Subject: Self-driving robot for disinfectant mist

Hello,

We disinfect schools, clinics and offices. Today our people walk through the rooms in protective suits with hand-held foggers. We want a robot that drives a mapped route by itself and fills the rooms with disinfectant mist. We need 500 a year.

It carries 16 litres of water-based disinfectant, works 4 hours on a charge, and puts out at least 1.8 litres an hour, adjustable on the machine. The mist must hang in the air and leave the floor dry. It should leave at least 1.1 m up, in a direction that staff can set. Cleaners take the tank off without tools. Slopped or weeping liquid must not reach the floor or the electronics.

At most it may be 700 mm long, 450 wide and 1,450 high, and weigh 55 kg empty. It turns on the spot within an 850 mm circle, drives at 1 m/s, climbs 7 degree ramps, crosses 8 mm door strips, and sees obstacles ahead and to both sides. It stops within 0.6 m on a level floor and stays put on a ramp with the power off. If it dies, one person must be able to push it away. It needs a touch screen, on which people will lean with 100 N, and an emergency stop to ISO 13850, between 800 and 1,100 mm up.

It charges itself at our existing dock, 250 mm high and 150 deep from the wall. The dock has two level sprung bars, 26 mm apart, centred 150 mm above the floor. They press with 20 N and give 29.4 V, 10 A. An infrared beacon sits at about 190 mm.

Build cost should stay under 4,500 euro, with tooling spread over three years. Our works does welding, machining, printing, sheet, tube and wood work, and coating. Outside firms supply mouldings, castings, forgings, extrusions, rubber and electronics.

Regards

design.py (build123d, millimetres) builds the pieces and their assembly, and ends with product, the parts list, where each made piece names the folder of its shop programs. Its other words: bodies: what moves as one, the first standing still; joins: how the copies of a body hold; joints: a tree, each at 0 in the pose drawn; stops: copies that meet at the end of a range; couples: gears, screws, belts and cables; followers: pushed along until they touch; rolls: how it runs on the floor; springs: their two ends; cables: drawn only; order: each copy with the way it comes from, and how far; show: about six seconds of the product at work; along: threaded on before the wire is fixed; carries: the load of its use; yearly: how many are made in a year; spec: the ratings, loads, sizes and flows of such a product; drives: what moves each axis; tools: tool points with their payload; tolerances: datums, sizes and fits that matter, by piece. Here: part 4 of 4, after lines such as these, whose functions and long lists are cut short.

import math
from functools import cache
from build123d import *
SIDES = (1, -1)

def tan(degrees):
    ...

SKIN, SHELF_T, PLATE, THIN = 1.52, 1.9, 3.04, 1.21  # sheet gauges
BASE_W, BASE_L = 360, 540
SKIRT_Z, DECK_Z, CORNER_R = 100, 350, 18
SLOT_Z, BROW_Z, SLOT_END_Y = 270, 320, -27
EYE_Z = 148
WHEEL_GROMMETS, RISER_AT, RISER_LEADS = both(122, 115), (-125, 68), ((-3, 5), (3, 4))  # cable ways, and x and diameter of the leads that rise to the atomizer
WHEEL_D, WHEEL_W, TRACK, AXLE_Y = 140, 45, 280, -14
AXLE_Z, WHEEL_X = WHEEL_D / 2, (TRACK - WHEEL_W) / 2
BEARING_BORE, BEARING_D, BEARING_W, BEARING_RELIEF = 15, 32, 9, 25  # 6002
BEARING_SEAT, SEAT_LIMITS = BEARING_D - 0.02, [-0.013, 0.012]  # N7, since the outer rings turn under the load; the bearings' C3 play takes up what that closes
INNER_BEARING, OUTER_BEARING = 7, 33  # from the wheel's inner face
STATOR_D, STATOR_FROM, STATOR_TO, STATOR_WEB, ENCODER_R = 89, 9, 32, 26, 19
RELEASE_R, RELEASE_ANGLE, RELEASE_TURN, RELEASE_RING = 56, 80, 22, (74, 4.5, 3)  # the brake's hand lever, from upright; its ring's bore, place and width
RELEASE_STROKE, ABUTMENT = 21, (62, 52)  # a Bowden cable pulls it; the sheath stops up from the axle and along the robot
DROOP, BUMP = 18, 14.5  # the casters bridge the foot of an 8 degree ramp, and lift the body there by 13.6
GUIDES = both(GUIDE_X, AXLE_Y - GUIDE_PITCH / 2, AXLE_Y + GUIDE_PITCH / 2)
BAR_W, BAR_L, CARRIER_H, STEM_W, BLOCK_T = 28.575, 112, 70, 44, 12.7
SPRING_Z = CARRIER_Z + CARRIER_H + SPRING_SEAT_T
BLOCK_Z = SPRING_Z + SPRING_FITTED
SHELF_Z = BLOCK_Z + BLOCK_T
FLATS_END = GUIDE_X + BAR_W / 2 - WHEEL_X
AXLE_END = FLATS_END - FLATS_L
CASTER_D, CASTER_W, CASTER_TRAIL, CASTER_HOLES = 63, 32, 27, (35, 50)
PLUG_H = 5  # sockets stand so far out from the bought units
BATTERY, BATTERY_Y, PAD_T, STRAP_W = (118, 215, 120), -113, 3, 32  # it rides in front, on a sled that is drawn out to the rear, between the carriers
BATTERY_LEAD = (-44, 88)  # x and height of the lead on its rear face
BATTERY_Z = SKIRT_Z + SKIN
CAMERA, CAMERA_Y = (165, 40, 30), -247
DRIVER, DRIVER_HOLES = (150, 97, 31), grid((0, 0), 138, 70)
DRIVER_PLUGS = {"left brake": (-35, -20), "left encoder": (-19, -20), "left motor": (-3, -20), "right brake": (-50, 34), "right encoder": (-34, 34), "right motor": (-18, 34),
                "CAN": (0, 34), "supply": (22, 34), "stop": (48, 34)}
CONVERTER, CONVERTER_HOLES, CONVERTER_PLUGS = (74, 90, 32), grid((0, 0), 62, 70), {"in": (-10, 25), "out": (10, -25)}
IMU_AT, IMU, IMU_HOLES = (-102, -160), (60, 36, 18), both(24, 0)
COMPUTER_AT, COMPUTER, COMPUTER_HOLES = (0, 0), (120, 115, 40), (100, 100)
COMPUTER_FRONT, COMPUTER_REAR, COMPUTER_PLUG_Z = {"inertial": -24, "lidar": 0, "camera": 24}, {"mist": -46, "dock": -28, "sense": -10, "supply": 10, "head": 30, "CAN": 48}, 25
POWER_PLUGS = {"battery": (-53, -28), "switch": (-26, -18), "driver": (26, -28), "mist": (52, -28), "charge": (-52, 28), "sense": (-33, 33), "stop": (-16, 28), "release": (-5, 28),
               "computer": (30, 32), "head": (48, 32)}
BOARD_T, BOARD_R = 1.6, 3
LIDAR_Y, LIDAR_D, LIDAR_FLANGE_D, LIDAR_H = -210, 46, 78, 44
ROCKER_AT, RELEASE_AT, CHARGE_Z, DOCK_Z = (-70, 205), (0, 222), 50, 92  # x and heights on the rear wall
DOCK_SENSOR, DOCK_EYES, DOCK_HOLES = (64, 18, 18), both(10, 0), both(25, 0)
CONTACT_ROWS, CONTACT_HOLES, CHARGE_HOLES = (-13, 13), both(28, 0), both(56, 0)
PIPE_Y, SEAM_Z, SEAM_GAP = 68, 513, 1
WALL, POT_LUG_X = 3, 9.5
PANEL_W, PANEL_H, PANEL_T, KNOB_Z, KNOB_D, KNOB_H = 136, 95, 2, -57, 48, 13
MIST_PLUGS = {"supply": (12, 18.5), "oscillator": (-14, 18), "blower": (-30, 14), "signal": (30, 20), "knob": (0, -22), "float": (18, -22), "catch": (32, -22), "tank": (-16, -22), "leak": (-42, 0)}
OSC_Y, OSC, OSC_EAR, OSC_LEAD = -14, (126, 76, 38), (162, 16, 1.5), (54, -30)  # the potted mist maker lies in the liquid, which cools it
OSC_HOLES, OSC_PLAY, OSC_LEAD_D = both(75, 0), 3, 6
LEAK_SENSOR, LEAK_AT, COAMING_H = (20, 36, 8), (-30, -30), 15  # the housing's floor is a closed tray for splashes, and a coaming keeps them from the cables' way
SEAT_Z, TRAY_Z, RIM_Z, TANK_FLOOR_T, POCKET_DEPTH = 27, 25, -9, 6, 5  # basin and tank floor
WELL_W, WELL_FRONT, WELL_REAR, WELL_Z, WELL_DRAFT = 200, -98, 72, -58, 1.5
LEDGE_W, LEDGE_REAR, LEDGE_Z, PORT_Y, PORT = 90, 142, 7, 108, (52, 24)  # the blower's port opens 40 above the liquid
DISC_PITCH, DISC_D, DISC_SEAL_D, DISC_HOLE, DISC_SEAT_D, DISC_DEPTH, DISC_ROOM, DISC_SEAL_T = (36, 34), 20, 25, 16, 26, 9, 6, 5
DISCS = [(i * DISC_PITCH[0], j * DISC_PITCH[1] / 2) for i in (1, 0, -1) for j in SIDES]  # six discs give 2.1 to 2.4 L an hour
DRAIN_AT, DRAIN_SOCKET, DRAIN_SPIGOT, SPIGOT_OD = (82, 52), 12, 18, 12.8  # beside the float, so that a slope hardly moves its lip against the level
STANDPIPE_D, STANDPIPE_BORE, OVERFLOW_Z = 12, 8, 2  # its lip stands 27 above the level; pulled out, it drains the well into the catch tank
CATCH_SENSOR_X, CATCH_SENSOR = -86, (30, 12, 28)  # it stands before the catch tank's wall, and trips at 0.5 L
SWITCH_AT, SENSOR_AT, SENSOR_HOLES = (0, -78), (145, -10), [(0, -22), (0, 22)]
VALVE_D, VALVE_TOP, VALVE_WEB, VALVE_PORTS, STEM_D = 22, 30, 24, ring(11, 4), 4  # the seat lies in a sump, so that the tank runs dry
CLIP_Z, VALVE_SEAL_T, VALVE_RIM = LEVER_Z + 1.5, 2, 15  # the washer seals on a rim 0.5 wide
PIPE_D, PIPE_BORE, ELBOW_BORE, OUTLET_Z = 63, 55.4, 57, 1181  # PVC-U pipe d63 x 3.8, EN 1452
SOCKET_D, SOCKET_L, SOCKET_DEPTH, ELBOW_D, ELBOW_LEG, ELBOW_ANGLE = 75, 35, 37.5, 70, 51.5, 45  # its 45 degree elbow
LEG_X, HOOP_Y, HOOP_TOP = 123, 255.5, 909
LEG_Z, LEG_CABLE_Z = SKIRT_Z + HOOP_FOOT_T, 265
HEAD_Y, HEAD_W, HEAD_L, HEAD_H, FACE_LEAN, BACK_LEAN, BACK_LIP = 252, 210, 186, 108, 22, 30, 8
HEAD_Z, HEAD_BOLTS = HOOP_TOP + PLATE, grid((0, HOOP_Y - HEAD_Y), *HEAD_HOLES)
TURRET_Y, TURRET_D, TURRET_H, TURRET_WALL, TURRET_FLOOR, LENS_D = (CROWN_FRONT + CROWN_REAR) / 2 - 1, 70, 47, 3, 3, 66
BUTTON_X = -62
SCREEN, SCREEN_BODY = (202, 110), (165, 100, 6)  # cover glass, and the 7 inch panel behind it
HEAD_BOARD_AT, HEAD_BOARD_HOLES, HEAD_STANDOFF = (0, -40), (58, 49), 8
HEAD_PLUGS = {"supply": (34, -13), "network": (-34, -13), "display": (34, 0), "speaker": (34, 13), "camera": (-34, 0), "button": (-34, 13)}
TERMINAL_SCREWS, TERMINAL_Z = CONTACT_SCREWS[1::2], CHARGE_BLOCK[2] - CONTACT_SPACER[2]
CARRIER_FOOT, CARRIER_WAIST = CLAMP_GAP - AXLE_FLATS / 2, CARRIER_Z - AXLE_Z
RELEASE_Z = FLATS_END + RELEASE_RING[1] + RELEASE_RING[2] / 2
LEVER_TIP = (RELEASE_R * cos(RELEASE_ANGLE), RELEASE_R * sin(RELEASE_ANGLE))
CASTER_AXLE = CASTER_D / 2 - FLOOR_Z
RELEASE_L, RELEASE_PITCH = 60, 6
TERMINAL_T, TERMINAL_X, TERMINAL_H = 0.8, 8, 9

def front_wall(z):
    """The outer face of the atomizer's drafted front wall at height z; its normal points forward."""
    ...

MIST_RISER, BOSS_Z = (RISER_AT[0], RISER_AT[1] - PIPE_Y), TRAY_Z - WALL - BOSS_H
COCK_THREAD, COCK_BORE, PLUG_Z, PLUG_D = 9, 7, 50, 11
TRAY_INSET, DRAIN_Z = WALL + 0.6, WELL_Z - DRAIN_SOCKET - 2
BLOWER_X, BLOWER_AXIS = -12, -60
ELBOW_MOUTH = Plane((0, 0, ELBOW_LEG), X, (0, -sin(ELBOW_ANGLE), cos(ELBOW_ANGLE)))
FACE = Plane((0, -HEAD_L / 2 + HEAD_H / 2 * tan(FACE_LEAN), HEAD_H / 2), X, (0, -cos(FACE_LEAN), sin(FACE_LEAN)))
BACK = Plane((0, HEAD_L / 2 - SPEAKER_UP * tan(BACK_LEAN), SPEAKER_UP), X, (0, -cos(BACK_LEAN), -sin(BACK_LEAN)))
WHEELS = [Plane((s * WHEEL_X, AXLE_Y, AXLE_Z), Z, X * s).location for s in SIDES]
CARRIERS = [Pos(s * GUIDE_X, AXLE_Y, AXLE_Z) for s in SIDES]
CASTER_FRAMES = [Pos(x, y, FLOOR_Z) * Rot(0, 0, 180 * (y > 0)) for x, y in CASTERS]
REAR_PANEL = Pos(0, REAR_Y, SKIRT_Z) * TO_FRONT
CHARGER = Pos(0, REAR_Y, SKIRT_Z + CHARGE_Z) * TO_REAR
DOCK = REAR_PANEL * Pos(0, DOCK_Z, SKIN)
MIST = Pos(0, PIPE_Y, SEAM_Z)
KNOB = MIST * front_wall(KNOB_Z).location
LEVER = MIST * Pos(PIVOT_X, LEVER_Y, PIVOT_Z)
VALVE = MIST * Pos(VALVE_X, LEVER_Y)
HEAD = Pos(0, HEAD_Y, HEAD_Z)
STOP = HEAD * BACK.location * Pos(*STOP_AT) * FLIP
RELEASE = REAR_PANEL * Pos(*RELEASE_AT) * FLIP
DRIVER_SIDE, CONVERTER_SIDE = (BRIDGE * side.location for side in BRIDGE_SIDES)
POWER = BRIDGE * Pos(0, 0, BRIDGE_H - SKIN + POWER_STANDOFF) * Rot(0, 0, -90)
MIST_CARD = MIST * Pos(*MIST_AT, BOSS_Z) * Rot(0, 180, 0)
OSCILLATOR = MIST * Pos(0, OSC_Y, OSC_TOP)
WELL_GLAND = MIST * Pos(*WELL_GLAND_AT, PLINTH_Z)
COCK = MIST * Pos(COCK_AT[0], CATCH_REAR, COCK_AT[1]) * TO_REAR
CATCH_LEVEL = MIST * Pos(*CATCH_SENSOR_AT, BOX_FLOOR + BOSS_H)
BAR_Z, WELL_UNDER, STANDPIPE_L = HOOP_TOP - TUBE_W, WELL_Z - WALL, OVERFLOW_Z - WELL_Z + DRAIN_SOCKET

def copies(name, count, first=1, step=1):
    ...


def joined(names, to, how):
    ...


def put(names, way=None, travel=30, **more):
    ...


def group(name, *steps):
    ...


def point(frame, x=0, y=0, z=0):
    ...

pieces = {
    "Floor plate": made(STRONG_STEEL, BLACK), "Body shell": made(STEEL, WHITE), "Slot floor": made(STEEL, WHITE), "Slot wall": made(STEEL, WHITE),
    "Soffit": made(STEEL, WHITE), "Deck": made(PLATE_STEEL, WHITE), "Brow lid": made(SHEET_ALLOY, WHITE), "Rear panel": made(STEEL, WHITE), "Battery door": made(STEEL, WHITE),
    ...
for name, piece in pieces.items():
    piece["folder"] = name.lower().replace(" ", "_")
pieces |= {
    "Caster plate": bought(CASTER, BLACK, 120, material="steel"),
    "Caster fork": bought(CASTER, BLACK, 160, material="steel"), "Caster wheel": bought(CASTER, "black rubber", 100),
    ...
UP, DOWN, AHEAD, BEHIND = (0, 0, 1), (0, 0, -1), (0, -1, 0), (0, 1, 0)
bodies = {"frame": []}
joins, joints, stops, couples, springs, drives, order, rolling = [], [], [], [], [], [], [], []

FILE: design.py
for n, (side, s) in enumerate(zip(("left", "right"), SIDES), 1):
    out, inboard, hub_screws, guides = (s, 0, 0), (-s, 0, 0), copies("Hub screw", 6, 6 * n - 5), (2 * n - 1, 2 * n)
    inner, outer = [f"Bearing inner ring-{k}" for k in (n, n + 2)], [f"Bearing outer ring-{k}" for k in (n, n + 2)]
    axle, shell, cover, carrier, stator, liner, lever = (f"{name}-{n}" for name in ("Axle", "Hub shell", "Hub cover", "Carrier", "Stator", "Cable liner", "Brake lever"))
    bushes, clamp_screws = copies("Bush", 2, guides[0]) + copies("Bush", 2, guides[0] + 4), copies("Clamp screw", 2, guides[0])
    brake, brake_hub, brake_screws, brake_hub_screws = f"Brake body-{n}", f"Brake hub-{n}", copies("Brake screw", 2, guides[0]), copies("Brake hub screw", 3, 3 * n - 2)
    bodies[f"{side} carrier"] = [carrier, axle, stator, liner, brake, f"Edge strip-{n}", f"Encoder head-{n}", f"Buffer-{n}", f"Axle clamp-{n}", *inner, *bushes, *clamp_screws, *brake_screws, *copies("Spring seat", 2, guides[0])]
    bodies[f"{side} wheel"] = [shell, cover, brake_hub, f"Magnet ring-{n}", f"Encoder ring-{n}", f"Shaft seal-{n}", f"Tyre-{n}", *outer, *hub_screws, *brake_hub_screws]
    bodies[f"{side} brake lever"] = [lever]
    joins += [*joined([stator, liner], axle, "press"), *joined(bushes, carrier, "glue"), [f"Encoder head-{n}", stator, "glue"], [f"Edge strip-{n}", axle, "glue"],
              [outer[1], shell, "press"],
              *joined([outer[0], f"Shaft seal-{n}"], cover, "press"), *joined([f"Magnet ring-{n}", f"Tyre-{n}"], shell, "glue"), [f"Encoder ring-{n}", cover, "glue"]]
    joints += [{"name": f"{side} suspension", "type": "slide", "on": "frame", "moves": f"{side} carrier", "at": point(CARRIERS[n - 1], z=CARRIER_WAIST + CARRIER_H / 2),
                "axis": UP, "range": [-DROOP, BUMP]},
               {"name": f"{side} wheel", "type": "hinge", "on": f"{side} carrier", "moves": f"{side} wheel", "at": point(WHEELS[n - 1], z=WHEEL_W / 2), "axis": [1, 0, 0]},
               {"name": f"{side} brake lever", "type": "hinge", "on": f"{side} carrier", "moves": f"{side} brake lever", "at": point(WHEELS[n - 1], z=RELEASE_Z), "axis": inboard, "range": [0, RELEASE_TURN]}]
    couples.append({"follows": f"{side} brake lever", "drive": "brake release", "ratio": RELEASE_TURN / RELEASE_STROKE, "cable": True})
    stops += [{"joint": f"{side} suspension", "at": -DROOP, "between": [carrier, f"Stop washer-{guides[0]}"]},
              {"joint": f"{side} suspension", "at": BUMP, "between": [f"Buffer-{n}", f"Top block-{n}"]}]
    springs += [{"copy": f"Wheel spring-{k}", "from": [f"{side} carrier", [*GUIDES[k - 1], SPRING_Z]], "to": ["frame", [*GUIDES[k - 1], BLOCK_Z]]} for k in guides]
    drives.append({"joint": f"{side} wheel", "by": [stator, f"Magnet ring-{n}"], "rated": 5, "peak": 10, "speed": 984, "brake": True})
    rolling.append([f"{side} wheel", f"Tyre-{n}"])
    order += [group(f"{side} rotor", put(shell), put([inner[1], outer[1]], inboard, 45), put(f"Magnet ring-{n}", inboard, 45), put(f"Tyre-{n}", out, 50)),
              group(f"{side} cover", put(cover), put([inner[0], outer[0]], out, 15), put(f"Encoder ring-{n}", out, 10), put(f"Shaft seal-{n}", inboard, 10)),
              group(f"{side} stator", put(stator), put(f"Encoder head-{n}", inboard, 20)),
              group(f"{side} motor", put(axle), put(liner, inboard, 50), put(f"Edge strip-{n}", UP, 10),
                    # a fixture holds axle and rotor in line against the magnets' pull until the outer bearing has found its seat
                    put(f"@{side} stator", out, 35), put(f"@{side} cover", inboard, 65), put(f"@{side} rotor", out, 50), put(hub_screws, inboard, 15),
                    put(brake_hub, inboard, 55), put(brake_hub_screws, inboard, 12), put([brake, lever], inboard, 50)),
              group(f"{side} unit", put(carrier), put(bushes[:2], DOWN, 35), put(bushes[2:], UP, 35), put(f"Buffer-{n}", UP, 15), put(f"@{side} motor", out, 35), put(f"Axle clamp-{n}", DOWN, 10), put(clamp_screws, DOWN, 25),
                    put(brake_screws, inboard, 40))]

for n, (name, frame) in enumerate(zip(("front left", "rear left", "front right", "rear right"), CASTER_FRAMES), 1):
    bodies[f"{name} fork"], bodies[f"{name} roller"] = [f"Caster fork-{n}"], [f"Caster wheel-{n}"]
    joints += [{"name": f"{name} swivel", "type": "hinge", "on": "frame", "moves": f"{name} fork", "at": point(frame, z=-8), "axis": UP},
               {"name": f"{name} roller", "type": "hinge", "on": f"{name} fork", "moves": f"{name} roller", "at": point(frame, 0, CASTER_TRAIL, CASTER_AXLE), "axis": [1, 0, 0]}]
    rolling.append([f"{name} roller", f"Caster wheel-{n}"])

KNOB_AXIS, FACE_AXIS, BACK_AXIS = (list(plane.z_dir) for plane in (front_wall(KNOB_Z), FACE, BACK))
FLOAT_RANGE = [-9, 12.6]  # from the tank's floor to the well's
bodies |= {"scanner": ["Lidar head-1"], "knob": ["Knob-1", "Potentiometer shaft-1"], "outlet": ["Outlet-1"], "stop button": ["Stop button-1"], "release handle": ["Release handle-1"], "cock plug": ["Cock plug-1"],
           "float": ["Float lever-1", "Float-1", "Float screw-1"], "poppet": ["Poppet-1", "Valve seal-1", "Valve clip-1"]}
joints += [
    {"name": "lidar", "type": "hinge", "on": "frame", "moves": "scanner", "at": [0, LIDAR_Y, SLOT_Z + 14], "axis": UP},
    {"name": "knob", "type": "hinge", "on": "frame", "moves": "knob", "at": point(KNOB), "axis": KNOB_AXIS, "range": [-135, 135], "holds_by": ["Potentiometer-1", "Potentiometer shaft-1"]},
    {"name": "outlet", "type": "hinge", "on": "frame", "moves": "outlet", "at": [0, PIPE_Y, OUTLET_Z + SOCKET_L / 2], "axis": UP, "lifts_off": True, "holds_by": ["Outlet ring-1", "Outlet-1"]},
    {"name": "stop", "type": "slide", "on": "frame", "moves": "stop button", "at": point(STOP), "axis": BACK_AXIS, "range": [0, 4], "holds_by": ["Stop switch-1", "Stop button-1"]},
    {"name": "brake release", "type": "slide", "on": "frame", "moves": "release handle", "at": point(RELEASE), "axis": BEHIND, "range": [0, RELEASE_STROKE], "holds_by": ["Release control-1", "Release handle-1"]},
    {"name": "drain", "type": "hinge", "on": "frame", "moves": "cock plug", "at": point(COCK, z=PLUG_Z), "axis": UP, "range": [0, 90], "holds_by": ["Drain cock-1", "Cock plug-1"]},
    {"name": "float", "type": "hinge", "on": "frame", "moves": "float", "at": point(LEVER), "axis": BEHIND, "range": FLOAT_RANGE, "holds_by": "load"},
    {"name": "valve", "type": "slide", "on": "frame", "moves": "poppet", "at": point(VALVE, z=VALVE_WEB + 3), "axis": UP, "range": [0, 4.5]},
]
drives.append({"joint": "lidar", "by": ["Lidar base-1", "Lidar head-1"], "rated": 0.02, "peak": 0.04, "speed": 3600, "brake": False})
springs.append({"copy": "Valve spring-1", "from": ["poppet", point(VALVE, z=CLIP_Z + 0.6)], "to": ["frame", point(VALVE, z=VALVE_WEB)]})
stops += [{"joint": "valve", "at": 0, "between": ["Valve seal-1", "Valve seat-1"]}, {"joint": "float", "at": FLOAT_RANGE[1], "between": ["Float-1", "Basin-1"]}]

joins += [
    *joined(copies("Floor nut", 2) + copies("Caster nut", 16), "Floor plate-1", "press"), *joined(copies("Guard nut", 4), "Wheel arch-1", "press"), *joined(copies("Guard nut", 4, 5), "Wheel arch-2", "press"),
    *joined(copies("Bridge nut", 4) + copies("Unit nut", 8) + copies("Board standoff", 4), "Bridge-1", "press"), *joined(copies("Tray nut", 2), "Battery tray-1", "press"),
    ["Battery strap-1", "Floor plate-1", "weld"],  # TIG stitches along its feet
    *joined(copies("Rim nut", 8) + copies("Sill nut", 6) + copies("Rear nut", 8), "Body shell-1", "press"), *joined(copies("Soffit standoff", 2), "Soffit-1", "press"),
    *joined(copies("Lidar nut", 4), "Slot floor-1", "press"), *joined(copies("Bracket nut", 2), "Camera bracket-1", "press"),
    *joined(copies("Foot nut", 4) + copies("Hoop nut", 4), "Deck-1", "press"), *joined(copies("Charge nut", 2), "Battery door-1", "press"),
    *joined(copies("Head nut", 4) + copies("Head standoff", 4), "Head tray-1", "press"), *joined(copies("Hood nut", 4), "Head hood-1", "press"),
    *joined(["Slot floor-1", "Soffit-1"], "Body shell-1", "weld"), *joined(["Slot floor-1", "Soffit-1"], "Slot wall-1", "weld"),  # TIG stitches, ground flush outside; a seam sealer closes the gaps between them
    *[[f"{a}-{n}", f"{b}-{n}", "weld"] for n in (1, 2) for a, b in (("Hoop foot", "Hoop leg"), ("Hoop lug", "Hoop leg"), ("Hoop leg", "Hoop corner"))],
    *joined([*copies("Hoop corner", 2), "Head plate-1"], "Hoop bar-1", "weld"),  # TIG
    *joined(["Tank floor-1", "Level window-1"], "Tank-1", "weld"), ["Valve seat-1", "Tank floor-1", "weld"],  # hot-gas welds in PP
    ["Tank floor-1", "Basin-1", "rests"], ["Tank-1", "Housing-1", "snap"], ["Strainer-1", "Tank floor-1", "press"], ["Gasket-1", "Basin-1", "rests"], ["Filler cap-1", "Tank-1", "snap"],
    ["Black top-1", "Tank-1", "weld"],  # ultrasonic spot welds, made from inside before the tank's floor goes in
    ["Collar-1", "Black top-1", "rests"], ["Collar ring-1", "Tank-1", "press"],
    ["Pipe-1", "Collar-1", "glue"],  # solvent cement
    ["Knob panel-1", "Housing-1", "glue"], ["Knob-1", "Potentiometer shaft-1", "press"], ["Valve seal-1", "Poppet-1", "press"],
    ["Standpipe-1", "Basin-1", "press"], ["Drain seal-1", "Basin-1", "press"], *joined(copies("Air filter", 2), "Housing-1", "snap"),
    ["Leak sensor-1", "Housing-1", "glue"], ["Catch tank-1", "Housing-1", "rests"], ["Drain boss-1", "Catch tank-1", "weld"],  # spin welded
    *[[f"Stop washer-{n}", f"Guide foot-{n}", "glue"] for n in range(1, 5)],
    *joined(copies("Battery pad", 2), "Battery strap-1", "glue"), *joined(copies("Grommet", 2), "Floor plate-1", "snap"), ["Deck plug-1", "Deck-1", "snap"], ["Seam strip-1", "Brow lid-1", "glue"],
    ["Head grommet-1", "Head tray-1", "snap"], ["Hoop grommet-1", "Hoop leg-1", "snap"], ["Hoop grommet-2", "Hoop leg-2", "snap"], ["Hoop grommet-3", "Hoop bar-1", "snap"],
    ["Power switch-1", "Rear panel-1", "snap"],
    ["Display-1", "Head hood-1", "glue"], ["Speaker-1", "Head tray-1", "glue"], ["Turret window-1", "Turret-1", "glue"],
]

order += [
    group("camera", put("Camera bracket-1"), put(copies("Bracket nut", 2), UP, 5), put("Depth camera-1", UP), put(copies("Camera screw", 2), DOWN, 10)),
    *[group(f"arch {n}", put(f"Wheel arch-{n}"), put(copies("Guard nut", 4, 4 * n - 3), UP, 5)) for n in (1, 2)],
    group("bridge", put("Bridge-1"), put(copies("Bridge nut", 4), UP, 5), put(copies("Board standoff", 4), DOWN, 15), put("Power board-1", UP, 10), put(copies("Board screw", 4), UP, 15),
          *[step for s, first, unit in zip(SIDES, (1, 5), ("Wheel driver-1", "Mist converter-1"))
            for step in (put(copies("Unit nut", 4, first), (-s, 0, 0), 5), put(unit, (s, 0, 0), 10), put(copies("Unit screw", 4, first), (s, 0, 0), 12))]),
    group("battery", put("Battery tray-1"), put(copies("Tray nut", 2), AHEAD, 5), put("Battery-1", UP, 45)),
    group("shelf", put("Shelf-1"), put("Computer-1", UP), put(copies("Computer screw", 4), DOWN, 12), put(copies("Top block", 2), DOWN, 10), put(copies("Tower post", 2), UP, 10), put(copies("Tower screw", 2), DOWN, 30)),
    group("slot floor", put("Slot floor-1"), put(copies("Lidar nut", 4), DOWN, 5)),
    group("body", put("Body shell-1"), put(copies("Rim nut", 8), DOWN, 5), *[put(copies("Sill nut", 3, first), path=[[0, 0, 5], [-60 * s, 0, 0], [0, 0, 260]]) for first, s in zip((1, 4), SIDES)], put(copies("Rear nut", 8), AHEAD, 5), put("@slot floor", UP, 20),
          put("Slot wall-1", AHEAD, 260), group("soffit", put("Soffit-1"), put(copies("Soffit standoff", 2), DOWN, 30)), put("@soffit", AHEAD, 260)),
    group("deck", put("Deck-1"), put(copies("Foot nut", 4) + copies("Hoop nut", 4), DOWN, 8), put(["Deck gland-1", "Deck plug-1"], UP, 15), put("Gland nut-1", DOWN, 10)),
    group("brow", put("Brow lid-1"), put("Seam strip-1", BEHIND, 5)),
    group("charger", put("Charge block-1"), put(copies("Charge contact", 2), BEHIND, 10), put(copies("Contact screw", 4), BEHIND, 20),
          *[put(copies(name, 2), AHEAD, 16) for name in ("Contact spacer", "Ring terminal", "Contact washer")], put(copies("Contact nut", 4), AHEAD, 12)),
    group("door", put("Battery door-1"), put(copies("Charge nut", 2), AHEAD, 5), put("@charger", BEHIND, 15), put(copies("Charge screw", 2), BEHIND, 15),
          put("Dock sensor-1", AHEAD, 10), put(copies("Dock screw", 2), BEHIND, 10)),
    group("rear", put("Rear panel-1"), put("Power switch-1", BEHIND, 30), put(["Release control-1", "Release handle-1"], BEHIND, 65), put("Release nut-1", AHEAD, 62)),
    group("hoop", put("Hoop bar-1"), put(copies("Hoop corner", 2), UP, 45), put(copies("Hoop leg", 2), DOWN, 20), put(copies("Hoop foot", 2), DOWN, 10),
          put(copies("Hoop lug", 2), AHEAD, 10), put("Head plate-1", UP, 10)),
    group("tray", put("Head tray-1"), put(copies("Head nut", 4), UP, 5), put(copies("Head standoff", 4), DOWN, 12), put("Head grommet-1", UP, 10),
          put(["Stop switch-1", "Stop button-1"], [-v for v in BACK_AXIS], 50), put("Stop nut-1", BACK_AXIS, 45), put("Head board-1", UP, 10), put(copies("Head board screw", 4), UP, 10), put("Speaker-1", BACK_AXIS, 15)),
    group("hood", put("Head hood-1"), put(copies("Hood nut", 4), UP, 5), put("Turret-1", UP, 10), put("Marker camera-1", UP, 50), put(copies("Turret screw", 2), DOWN, 15),
          put("Turret window-1", UP, 10), put("Head button-1", UP, 30), put("Button nut-1", DOWN, 25), put("Display-1", FACE_AXIS, 15)),
    group("housing", put("Housing-1"), put(copies("Pillar", 4), UP, 160), put(copies("Pillar screw", 4), DOWN, 20),  # the pillars, and later the foot washers and the heads of their screws, are bedded in silicone sealant
          put(copies("Air filter", 2), BEHIND, 12), put("Catch sensor-1", UP, 140), put(copies("Catch sensor screw", 2), UP, 15), put("Leak sensor-1", UP, 140),
          put(["Potentiometer-1", "Potentiometer shaft-1"], [-v for v in KNOB_AXIS], 25),
          put("Potentiometer nut-1", KNOB_AXIS, 20), put("Knob panel-1", KNOB_AXIS, 20), put("Knob-1", KNOB_AXIS, 20)),
    group("catch tank", put("Catch tank-1"), put("Drain boss-1", BEHIND, 5)),
    group("mist maker", put("Oscillator-1"), *[put([f"Disc seal-{n}", f"Piezo disc-{n}"], UP, 12) for n in range(1, 7)], put(copies("Disc ring", 6), UP, 8)),
    group("lever", put("Float lever-1"), put("Float-1", DOWN, 10), put("Float screw-1", UP, 12)),
    group("basin", put("Basin-1"), put("@mist maker", UP, 130), put(copies("Oscillator screw", 2), UP, 95), put("Well gland-1", UP, 60), put("Gland nut-2", DOWN, 45),
          put(["Blower-1", "Tank sensor-1", "Mist board-1"], DOWN, 60), put(copies("Blower screw", 2) + copies("Sensor screw", 2) + copies("Boss screw", 4), DOWN, 12),
          put("Switch seal-1", UP, 90), put("Float switch-1", UP, 100), put("Switch nut-1", DOWN, 15),
          put("Pivot bracket-1", UP, 50), put(copies("Pivot screw", 2), UP, 55), put("@lever", UP, 65),
          put("Pivot pin-1", path=[[0, -32, 0], [0, 0, 40]]), put("Pivot clip-1", (-1, 0, 0), 8), put("Gasket-1", UP, 10), put("Standpipe-1", UP, 100), put("Drain seal-1", DOWN, 25)),
    group("poppet", put("Poppet-1"), put("Valve seal-1", DOWN, 25)),
    group("tank floor", put("Tank floor-1"), put("Valve seat-1", DOWN, 12), put("@poppet", UP, 25), put("Valve spring-1", DOWN, 18), put("Valve clip-1", (-1, 0, 0), 8), put("Strainer-1", UP, 15)),
    group("tank", put("Tank-1"), put("Level window-1", BEHIND, 10), put("Black top-1", UP, 10), put("@tank floor", DOWN, 40), put("Filler cap-1", UP, 20)),

    put("Floor plate-1"), put(copies("Caster nut", 16), UP, 5), put(copies("Floor nut", 2), DOWN, 5),
    put("Battery strap-1", UP, 10), put(copies("Battery pad", 2), DOWN, 10), put(copies("Grommet", 2), UP, 10),
    *[put([f"Caster plate-{n}", f"Caster fork-{n}", f"Caster wheel-{n}"], DOWN, 20) for n in range(1, 5)],
    *[put(copies("Caster screw", 2, first), path=[[0, 0, -12.5], [45 if first % 4 == 1 else -45, 0, 0]]) for first in range(1, 17, 2)],
    put(copies("Guide foot", 4), UP, 10), put(copies("Guide", 4), UP, 15), put(copies("Stop washer", 4), UP, 160),
    put(["@left unit"], UP, 270), put(["@right unit"], UP, 270), put(copies("Guide screw", 4), DOWN, 25),  # tightened with the carriers run down, which set the guides' pitch
    put(copies("Spring seat", 4), UP, 65), put(copies("Wheel spring", 4), UP, 65),
    put("@arch 1", UP, 180), put("@arch 2", UP, 180), put(copies("Wheel guard", 2), DOWN, 100), put(copies("Guard screw", 8), DOWN, 12),
    put("Inertial sensor-1", UP, 60), put(copies("Inertial screw", 2), UP, 15), put("@bridge", UP, 20), put(copies("Bridge screw", 4), DOWN, 12),
    put("@camera", UP, 40), put(copies("Bracket screw", 2), DOWN, 12),
    put("@shelf", UP, 20), put(copies("Guide screw", 4, 5), UP, 25), put(copies("Upright", 2), UP, 20), put(copies("Upright screw", 2), DOWN, 20),
    put("@body", UP, 260), put(copies("Sill screw", 6), DOWN, 12),
    put("@deck", UP, 15), put(["Lidar base-1", "Lidar head-1"], AHEAD, 110), put(copies("Lidar screw", 4), UP, 80),
    put("@brow", UP, 10), put(copies("Deck screw", 8) + copies("Soffit screw", 2) + copies("Upright screw", 4, 3), UP, 20),
    put("@hoop", UP, 260), put(copies("Leg screw", 4), DOWN, 12), put(copies("Hoop screw", 4), UP, 20),
    # a draw cord takes the head's four leads through the hoop with their plugs on
    put("Hoop grommet-1", (-1, 0, 0), 10), put("Hoop grommet-2", (1, 0, 0), 10), put("Hoop grommet-3", UP, 10),
    # the Bowden cables, which came with the brakes, are hooked into the release control as the panel goes on
    put("@rear", BEHIND, 70), put(copies("Rear screw", 4, 5), BEHIND, 12),
    put(copies("Foot", 4), UP, 10), put("@housing", UP, 20), put(copies("Foot washer", 4), UP, 10), put(copies("Foot screw", 4), UP, 40),
    put("@catch tank", UP, 200), put(["Drain cock-1", "Cock plug-1"], BEHIND, 45),
    # five leads with service loops are plugged into the mist board while the basin is held 150 above its seat
    put("@basin", UP, 170), put(copies("Pillar screw", 4, 5), UP, 20),
    put("@tray", UP, 15), put(copies("Head bolt", 4), DOWN, 12), put("@hood", path=[[0, -75, 115]]), put(copies("Hood screw", 4), DOWN, 10),
    put("@tank", path=[[0, 0, 35], [0, -400, 0]]),
    group("pipe", put("Collar-1"), put("Collar ring-1", DOWN, 40), put("Pipe-1", UP, 40), put("Outlet ring-1", UP, 15)), put("@pipe", UP, 90), put("Outlet-1", UP, 40),
    # the battery slides in from behind the standing robot; its plug is the first thing behind the door, on the power board's rear edge
    put("@battery", BEHIND, 500), put("@door", BEHIND, 30), put(copies("Rear screw", 4) + copies("Tray screw", 2), BEHIND, 12),
]


def cable(d, *corners, frame=Location(), finish="black rubber", first=(), last="frame", bend=None):
    """A cable along straight runs, rounded at each corner. first: the bodies on which its first points ride; last: that of its end."""
    corners = [Vector(point(frame, *corner)) for corner in corners]
    ways = [(b - a).normalized() for a, b in zip(corners, corners[1:])]
    through = [(corners[0], ways[0])]
    for corner, before, after in zip(corners[1:], ways, ways[1:]):
        back = (bend or CABLE_BEND * d) * tan(before.get_angle(after) / 2)
        through += [(corner - before * back, before), (corner + after * back, after)]
    through.append((corners[-1], ways[-1]))
    riders = [*first, *["frame"] * (len(through) - len(first) - 1), last]
    return {"d": d, "finish": finish, "through": [[body, [round(v, 2) for v in place], [round(v, 3) for v in way]] for body, (place, way) in zip(riders, through)]}


def leaving(frame, places, z):
    """For each named socket on the face at z of a frame: the two corners by which a cable leaves it, straight out for the given run."""
    return lambda name, run, aside=0: on(frame, *[(places[name][0] + aside, places[name][1], z + out) for out in (0, run)])


def computer(name, run):
    """The two corners by which a cable leaves a socket of the computer."""
    way, x = (-1, COMPUTER_FRONT[name]) if name in COMPUTER_FRONT else (1, COMPUTER_REAR[name])
    return [(x, way * (COMPUTER[1] / 2 + PLUG_H + out), SHELF_Z + SHELF_T + COMPUTER_PLUG_Z) for out in (0, run)]


def to_head(leg, side, top):
    """Through the left (1) or right (-1) leg and the bar of the hoop, up to that height in the head. Two cables lie side by side in each leg."""
    y, run = HOOP_Y + 2.3 * side, BAR_Z + 16
    return [(leg * (68 - 10 * side), y, LEG_CABLE_Z), (leg * LEG_X, y, LEG_CABLE_Z), (leg * LEG_X, y, run), (leg * 2.3, y, run), (leg * 2.3, y, HEAD_Z + top)]


def on(frame, *corners):
    return [point(frame, *corner) for corner in corners]


CABLE_BEND = 3.6  # radius of a bend in diameters
RED = "#b02018 rubber"
POLES = ((1, RED), (-1, "black rubber"))
power, mist = leaving(POWER, POWER_PLUGS, BOARD_T), leaving(MIST_CARD, MIST_PLUGS, BOARD_T)
driver, converter = leaving(DRIVER_SIDE, DRIVER_PLUGS, DRIVER[2] + PLUG_H), leaving(CONVERTER_SIDE, CONVERTER_PLUGS, CONVERTER[2] + PLUG_H)
head = leaving(HEAD * Pos(*HEAD_BOARD_AT, HEAD_STANDOFF), HEAD_PLUGS, BOARD_T + PLUG_H)

# Rails. Battery 25.9 V (21 to 29.4), 30 A -> 25 A fuse -> power switch -> main relay, 30 A -> drive rail 25.9 V, 17 A peak -> wheel driver.
#   Drive rail -> 10 A fuse -> mist relay, 16 A -> mist converter -> a steady 24 V, 6.5 A -> mist board, which makes 5 V, 1 A for its inputs.
#   Stop loop, 2 A fuse -> stop button -> the brake release's microswitch -> both relays' coils, so that either cuts drives and mist, the mist by two contacts in series.
#   The loop also precharges the drive rail through 10 ohm; the mist relay closes at once and the main relay 0.2 to 0.6 s later, on less than 3 V.
#   An 8 A diode leads from the drive rail back to the 25 A fuse, so that braking wheels can't raise the rail once the relay or the power switch has opened.
#   Ahead of the relays, a 5 A fuse and two converters give 12 V, 2 A each to the computer and to the head board; their USB sockets give 5 V.
#   Charge contacts 29.4 V, 10 A -> 15 A fuse -> ideal diode -> battery.
#   A sense cable shows the computer the contacts, the stop loop and the drive rail: a rail that stays live with the loop open is a welded relay, and bars the next start.
# Each wheel motor: phases, 3 x 0.75 mm2, 10 A peak, from the wheel driver; its encoder and Hall sensors: a second cable to that driver; its brake, 24 V 0.2 A: a third, from the driver's brake output.
# Stop button: one contact to the power board, the other to the wheel driver. A stop, the power switch, a blown fuse or a flat battery takes the current off the brakes, and their springs close them:
#   2 x 4 N m stop the full robot from 1.2 m/s within 0.5 m, and hold it on 8 degrees, which takes 2 x 3 N m. The handle on the rear panel opens both without current, by two Bowden cables.
# Wheel driver, set to speed up by 0.6 m/s2 at most: CAN cable to the computer. Lidar with its motor, depth camera, dock sensor and inertial sensor: a USB cable each to the computer.
# Mist board: RS-485 cable to the computer; cables out to blower and mist maker, whose drivers feed each disc by two leads, and in from knob, float switch, tank sensor, catch sensor and leak sensor.
# Head board: network cable to the computer; a cable each to display, marker camera, speaker and button.
BATTERY_OUT = (BATTERY_LEAD[0], BATTERY_Y + BATTERY[1] / 2 + PLUG_H, BATTERY_Z + BATTERY_LEAD[1])
CAMERA_OUT = (CAMERA[0] / 2 + PLUG_H, CAMERA_Y, EYE_Z)
LOOP_Z = AXLE_Z - 6  # the wheels' cables run back in open bends, with slack for the suspension
SUPPLY_X, SIGNAL_X = (RISER_AT[0] + x for x, _ in RISER_LEADS)
cables = [
    cable(8, BATTERY_OUT, (BATTERY_OUT[0], 246, BATTERY_OUT[2]), (BATTERY_OUT[0], 246, 296), *power("battery", 56)[::-1], finish=RED),
    cable(7, *power("switch", 42), (ROCKER_AT[0], 172, 285), *on(REAR_PANEL, (*ROCKER_AT, 62), (*ROCKER_AT, 22)), finish=RED),
    cable(3.5, *power("stop", 30), (-58, 230, 270), *to_head(-1, 1, 24), *on(STOP, (5, 0, -64), (5, 0, -45)), finish="yellow rubber"),
    cable(3.5, *driver("stop", 14), (118, 182, 240), (62, 216, 250), (-78, 216, 250), *to_head(-1, -1, 19), *on(STOP, (-5, 0, -68), (-5, 0, -45)), finish="yellow rubber"),
    cable(2.5, *power("release", 72), *on(RELEASE, (0, 6, -RELEASE_L - 20), (0, 6, -RELEASE_L)), finish="yellow rubber"),
    cable(7, *power("driver", 52), (132, 156, 292), *driver("supply", 28)[::-1], finish=RED),
    # the leads to the battery door let it be laid aside
    *[cable(3, *power("charge", 45 - 3 * s, 2.5 * s), (CONTACT_HOLES[1][0] + TERMINAL_X, 234 - 4 * s, 285 - 3 * s),
            *on(CHARGER, *[(CONTACT_HOLES[1][0] + TERMINAL_X, y, z) for z in (-36 - 4 * s, TERMINAL_Z - TERMINAL_H)]), finish=finish) for y, (s, finish) in zip(CONTACT_ROWS[::-1], POLES)],
    cable(4, *computer("supply", 16), *power("computer", 48)[::-1]),
    cable(4, *computer("CAN", 16), (122, 134, 278), *driver("CAN", 18)[::-1]),
    cable(3.5, *computer("sense", 10), (16, 110, 303), (16, 150, 303), *power("sense", 60)[::-1]),
    cable(3.5, *computer("dock", 8), (-6, 98, 304), (-6, 190, 304), (0, 228, 290), *on(DOCK, (0, 0, 40), (0, 0, DOCK_SENSOR[2] + PLUG_H))),
    cable(4, (0, LIDAR_Y, SLOT_Z), (0, LIDAR_Y, SLOT_Z - 17), (0, -110, SLOT_Z - 17), *computer("lidar", 15)[::-1]),
    cable(4, CAMERA_OUT, (150, CAMERA_Y, EYE_Z), (150, -150, 250), (60, -100, 250), *computer("camera", 25)[::-1]),
    cable(3.5, (*IMU_AT, SKIRT_Z + IMU[2] + PLUG_H), (*IMU_AT, 240), (-60, -100, 250), *computer("inertial", 25)[::-1]),
    cable(5, *power("mist", 32), (-126, 144, 272), *converter("in", 21)[::-1], finish=RED),
    # supply, signal, knob, catch sensor and leak sensor reach the mist board in loops that let the basin be lifted by 150
    cable(5, *converter("out", 40), (-145, 110, 220), (SUPPLY_X, RISER_AT[1], 290),
          *on(MIST, (SUPPLY_X, MIST_RISER[1], -95), (-100, -88, -122), (45, -85, -122), (45, -135, -122)), *mist("supply", 125)[::-1], finish=RED),
    cable(4, *computer("mist", 30), (SIGNAL_X, RISER_AT[1], 296), *on(MIST, (SIGNAL_X, MIST_RISER[1], -88), (-92, -78, -110), (25, -78, -110), (25, -108, -106)), *mist("signal", 110)[::-1]),
    cable(4, *power("head", 32), (78, 130, 272), *to_head(1, -1, 39), *head("supply", 24)[::-1]),
    cable(4, *computer("head", 12), (58, 112, 304), (58, 200, 304), (58, 232, LEG_CABLE_Z), *to_head(1, 1, 45), *head("network", 30)[::-1], finish="#3060a0 rubber"),

    cable(OSC_LEAD_D, *on(OSCILLATOR, (*OSC_LEAD, 8), (*OSC_LEAD, 78.5)), *on(WELL_GLAND, (0, 0, 40), (0, 0, -50)), *mist("oscillator", 79)[::-1], finish=RED),
    *[cable(1.5, (x + 3 * s, y, 1.6 - DISC_DEPTH), (x + 3 * s, y, -DISC_DEPTH - DISC_ROOM), frame=OSCILLATOR, finish=finish) for x, y in DISCS for s, finish in POLES],
    cable(3, *on(MIST, (-40, PORT_Y - 15, -40), (-40, 81, -40), (-112, 81, -40), (-112, -145, -40), (36, -145, -40)), *mist("blower", 30)[::-1]),
    cable(3, *on(KNOB, (0, 0, -WALL - 12), (0, 0, -WALL - 26)), *on(MIST, (60, -158, -110), (100, -158, -75), (70, -165, -25)), *mist("knob", 36)[::-1]),
    cable(2.5, *on(MIST, (*SWITCH_AT, WELL_Z - 12), (*SWITCH_AT, -82), (0, -150, -82)), *mist("float", 60)[::-1]),
    cable(3, *on(MIST, (*SENSOR_AT, BOSS_Z - 2), (*SENSOR_AT, -12), (112, -60, -12), (112, -150, -12)), *mist("tank", 23)[::-1]),
    cable(3, *on(CATCH_LEVEL, (0, -CATCH_SENSOR[1] / 2, 15), (0, -30, 15)), *on(MIST, (-72, -60, -132), (-110, -95, -132), (-110, -155, -128), (-60, -160, -122)), *mist("catch", 110)[::-1]),
    cable(2.5, *on(MIST, (LEAK_AT[0], LEAK_AT[1] + LEAK_SENSOR[1] / 2, -134), (LEAK_AT[0], 15, -134), (62, 15, -134), (62, -125, -134)), *mist("leak", 111)[::-1]),

    cable(3, *head("display", 15), *on(HEAD, (70, -30, 30)), *on(HEAD * FACE.location, (70, 10, -40), (70, 10, -SCREEN_BODY[2]))),
    cable(2.5, *head("speaker", 13), *on(HEAD, (45, 10, 28)), *on(HEAD * BACK.location, (0, 0, SKIN + 32), (0, 0, SKIN + 16))),
    cable(3, *head("camera", 55), *on(HEAD, (0, TURRET_Y, 80), (0, TURRET_Y, HEAD_H + TURRET_FLOOR))),
    cable(2.5, *head("button", 35), *on(HEAD, (BUTTON_X, TURRET_Y, 60), (BUTTON_X, TURRET_Y, HEAD_H - 22))),
]
BOWDEN_Z, BOWDEN_BEND = SKIRT_Z + RELEASE_AT[1], 45
for side, s, wheel, (x, y) in zip(("left", "right"), SIDES, WHEELS, WHEEL_GROMMETS):
    motor = on(wheel, (8.6, -1.2 * s, STATOR_WEB), (-0.6, -1.2 * s, STATOR_WEB - 5), (-0.6, -1.2 * s, AXLE_END - 34))
    encoder = on(wheel, (ENCODER_R, 2 * s, STATOR_WEB - 2), (0.9, 2 * s, STATOR_WEB - 2), (0.9, 2 * s, AXLE_END - 44))
    brake = on(wheel, (0, -33 * s, FLATS_END), (0, -33 * s, FLATS_END - 16))
    for k, (name, d, start, riding, dy) in enumerate((("brake", 2.5, brake, 2, -5), ("encoder", 2.5, encoder, 4, -1.5), ("motor", 4, motor, 4, 3))):
        (socket, beside), level = driver(f"{side} {name}", 18), 233 + 7 * k
        across = [] if s > 0 else [(x, 50, level), (beside[0], 50, level), (*beside[:2], level)]  # the right wheel's cross in front of the bridge, above the battery's way
        cables.append(cable(d, *start, (x, y + dy, LOOP_Z + 12 - 6 * k), (x, y + dy, SKIRT_Z + 16), *across, beside, socket, first=[f"{side} carrier"] * riding))
    tip, sheath = on(wheel, (LEVER_TIP[0] + 5, LEVER_TIP[1], RELEASE_Z), (ABUTMENT[0] - 4, ABUTMENT[1], RELEASE_Z))
    cables.append(cable(5, tip, sheath, (*sheath[:2], BOWDEN_Z), (sheath[0], 115, BOWDEN_Z), *on(RELEASE, *[(s * RELEASE_PITCH / 2, 0, z) for z in (-RELEASE_L - 55, -45)]),
                        first=[f"{side} brake lever", *[f"{side} carrier"] * 2], last="release handle", bend=BOWDEN_BEND))

product = {
    "name": "Autonomous mist disinfection robot",
    "yearly": 500,
    "pieces": pieces,
    "bodies": bodies,
    "joins": joins,
    "joints": joints,
    "stops": stops,
    "couples": couples,
    "followers": [{"joint": "valve", "between": ["Poppet-1", "Float lever-1"], "toward": -1}],
    "springs": springs,
    "drives": drives,
    "rolls": {"along": AHEAD, "wheels": rolling},
    "tools": [{"on": "Tank floor-1", "at": point(MIST, z=80), "payload_kg": 16}],
    "carries": [{"on": ["Tank floor-1"], "newtons": 160}],
    "tolerances": {name: {"features": [{"at": [0, 0, z + BEARING_W / 2], "d": BEARING_SEAT, "size": SEAT_LIMITS, "ra": 0.8}]} for name, z in (("Hub cover", INNER_BEARING), ("Hub shell", OUTER_BEARING))},
    "cables": cables,
    "order": order,
    "show": [
        {"move": {"knob": 120, "float": 10, "lidar": 720}, "seconds": 1},
        {"move": {"roll": 500, "rear left swivel": 180, "rear right swivel": -180, "lidar": 2160, "float": 0}, "seconds": 2},
        {"move": {"outlet": 180, "lidar": 2880}, "seconds": 1},
        {"move": {"roll": 0, "rear left swivel": 0, "rear right swivel": 0, "front left swivel": 180, "front right swivel": -180, "outlet": 0, "lidar": 4320, "knob": 0}, "seconds": 2},
    ],
    "spec": {"grams": 44600,
             "size": [BASE_W, 613, 1295], "volts": 25.9, "watts": 220, "run_hours": 4,  # watts: the mean while it drives and mists
             # the liquid is a disinfectant dissolved in water
             "flows": [{"of": "air", "bar": 0.001, "in": point(MIST, BLOWER_X, PORT_Y + 13, LEDGE_Z - WALL + BLOWER_AXIS), "out": point(Pos(0, PIPE_Y, OUTLET_Z) * ELBOW_MOUTH.location, z=ELBOW_LEG - 5), "bore": 8},
                       {"of": "water", "bar": 0.02, "in": point(VALVE, z=60), "out": point(VALVE, 6, 0, SEAT_Z - 1), "open": {"valve": 3}, "shut": {"valve": 0}, "bore": 2},
                       {"of": "water", "bar": 0.001, "in": point(MIST, *DRAIN_AT, OVERFLOW_Z - 3), "out": point(MIST, *DRAIN_AT, DRAIN_Z - DRAIN_SPIGOT + 2), "bore": 7}]},
}
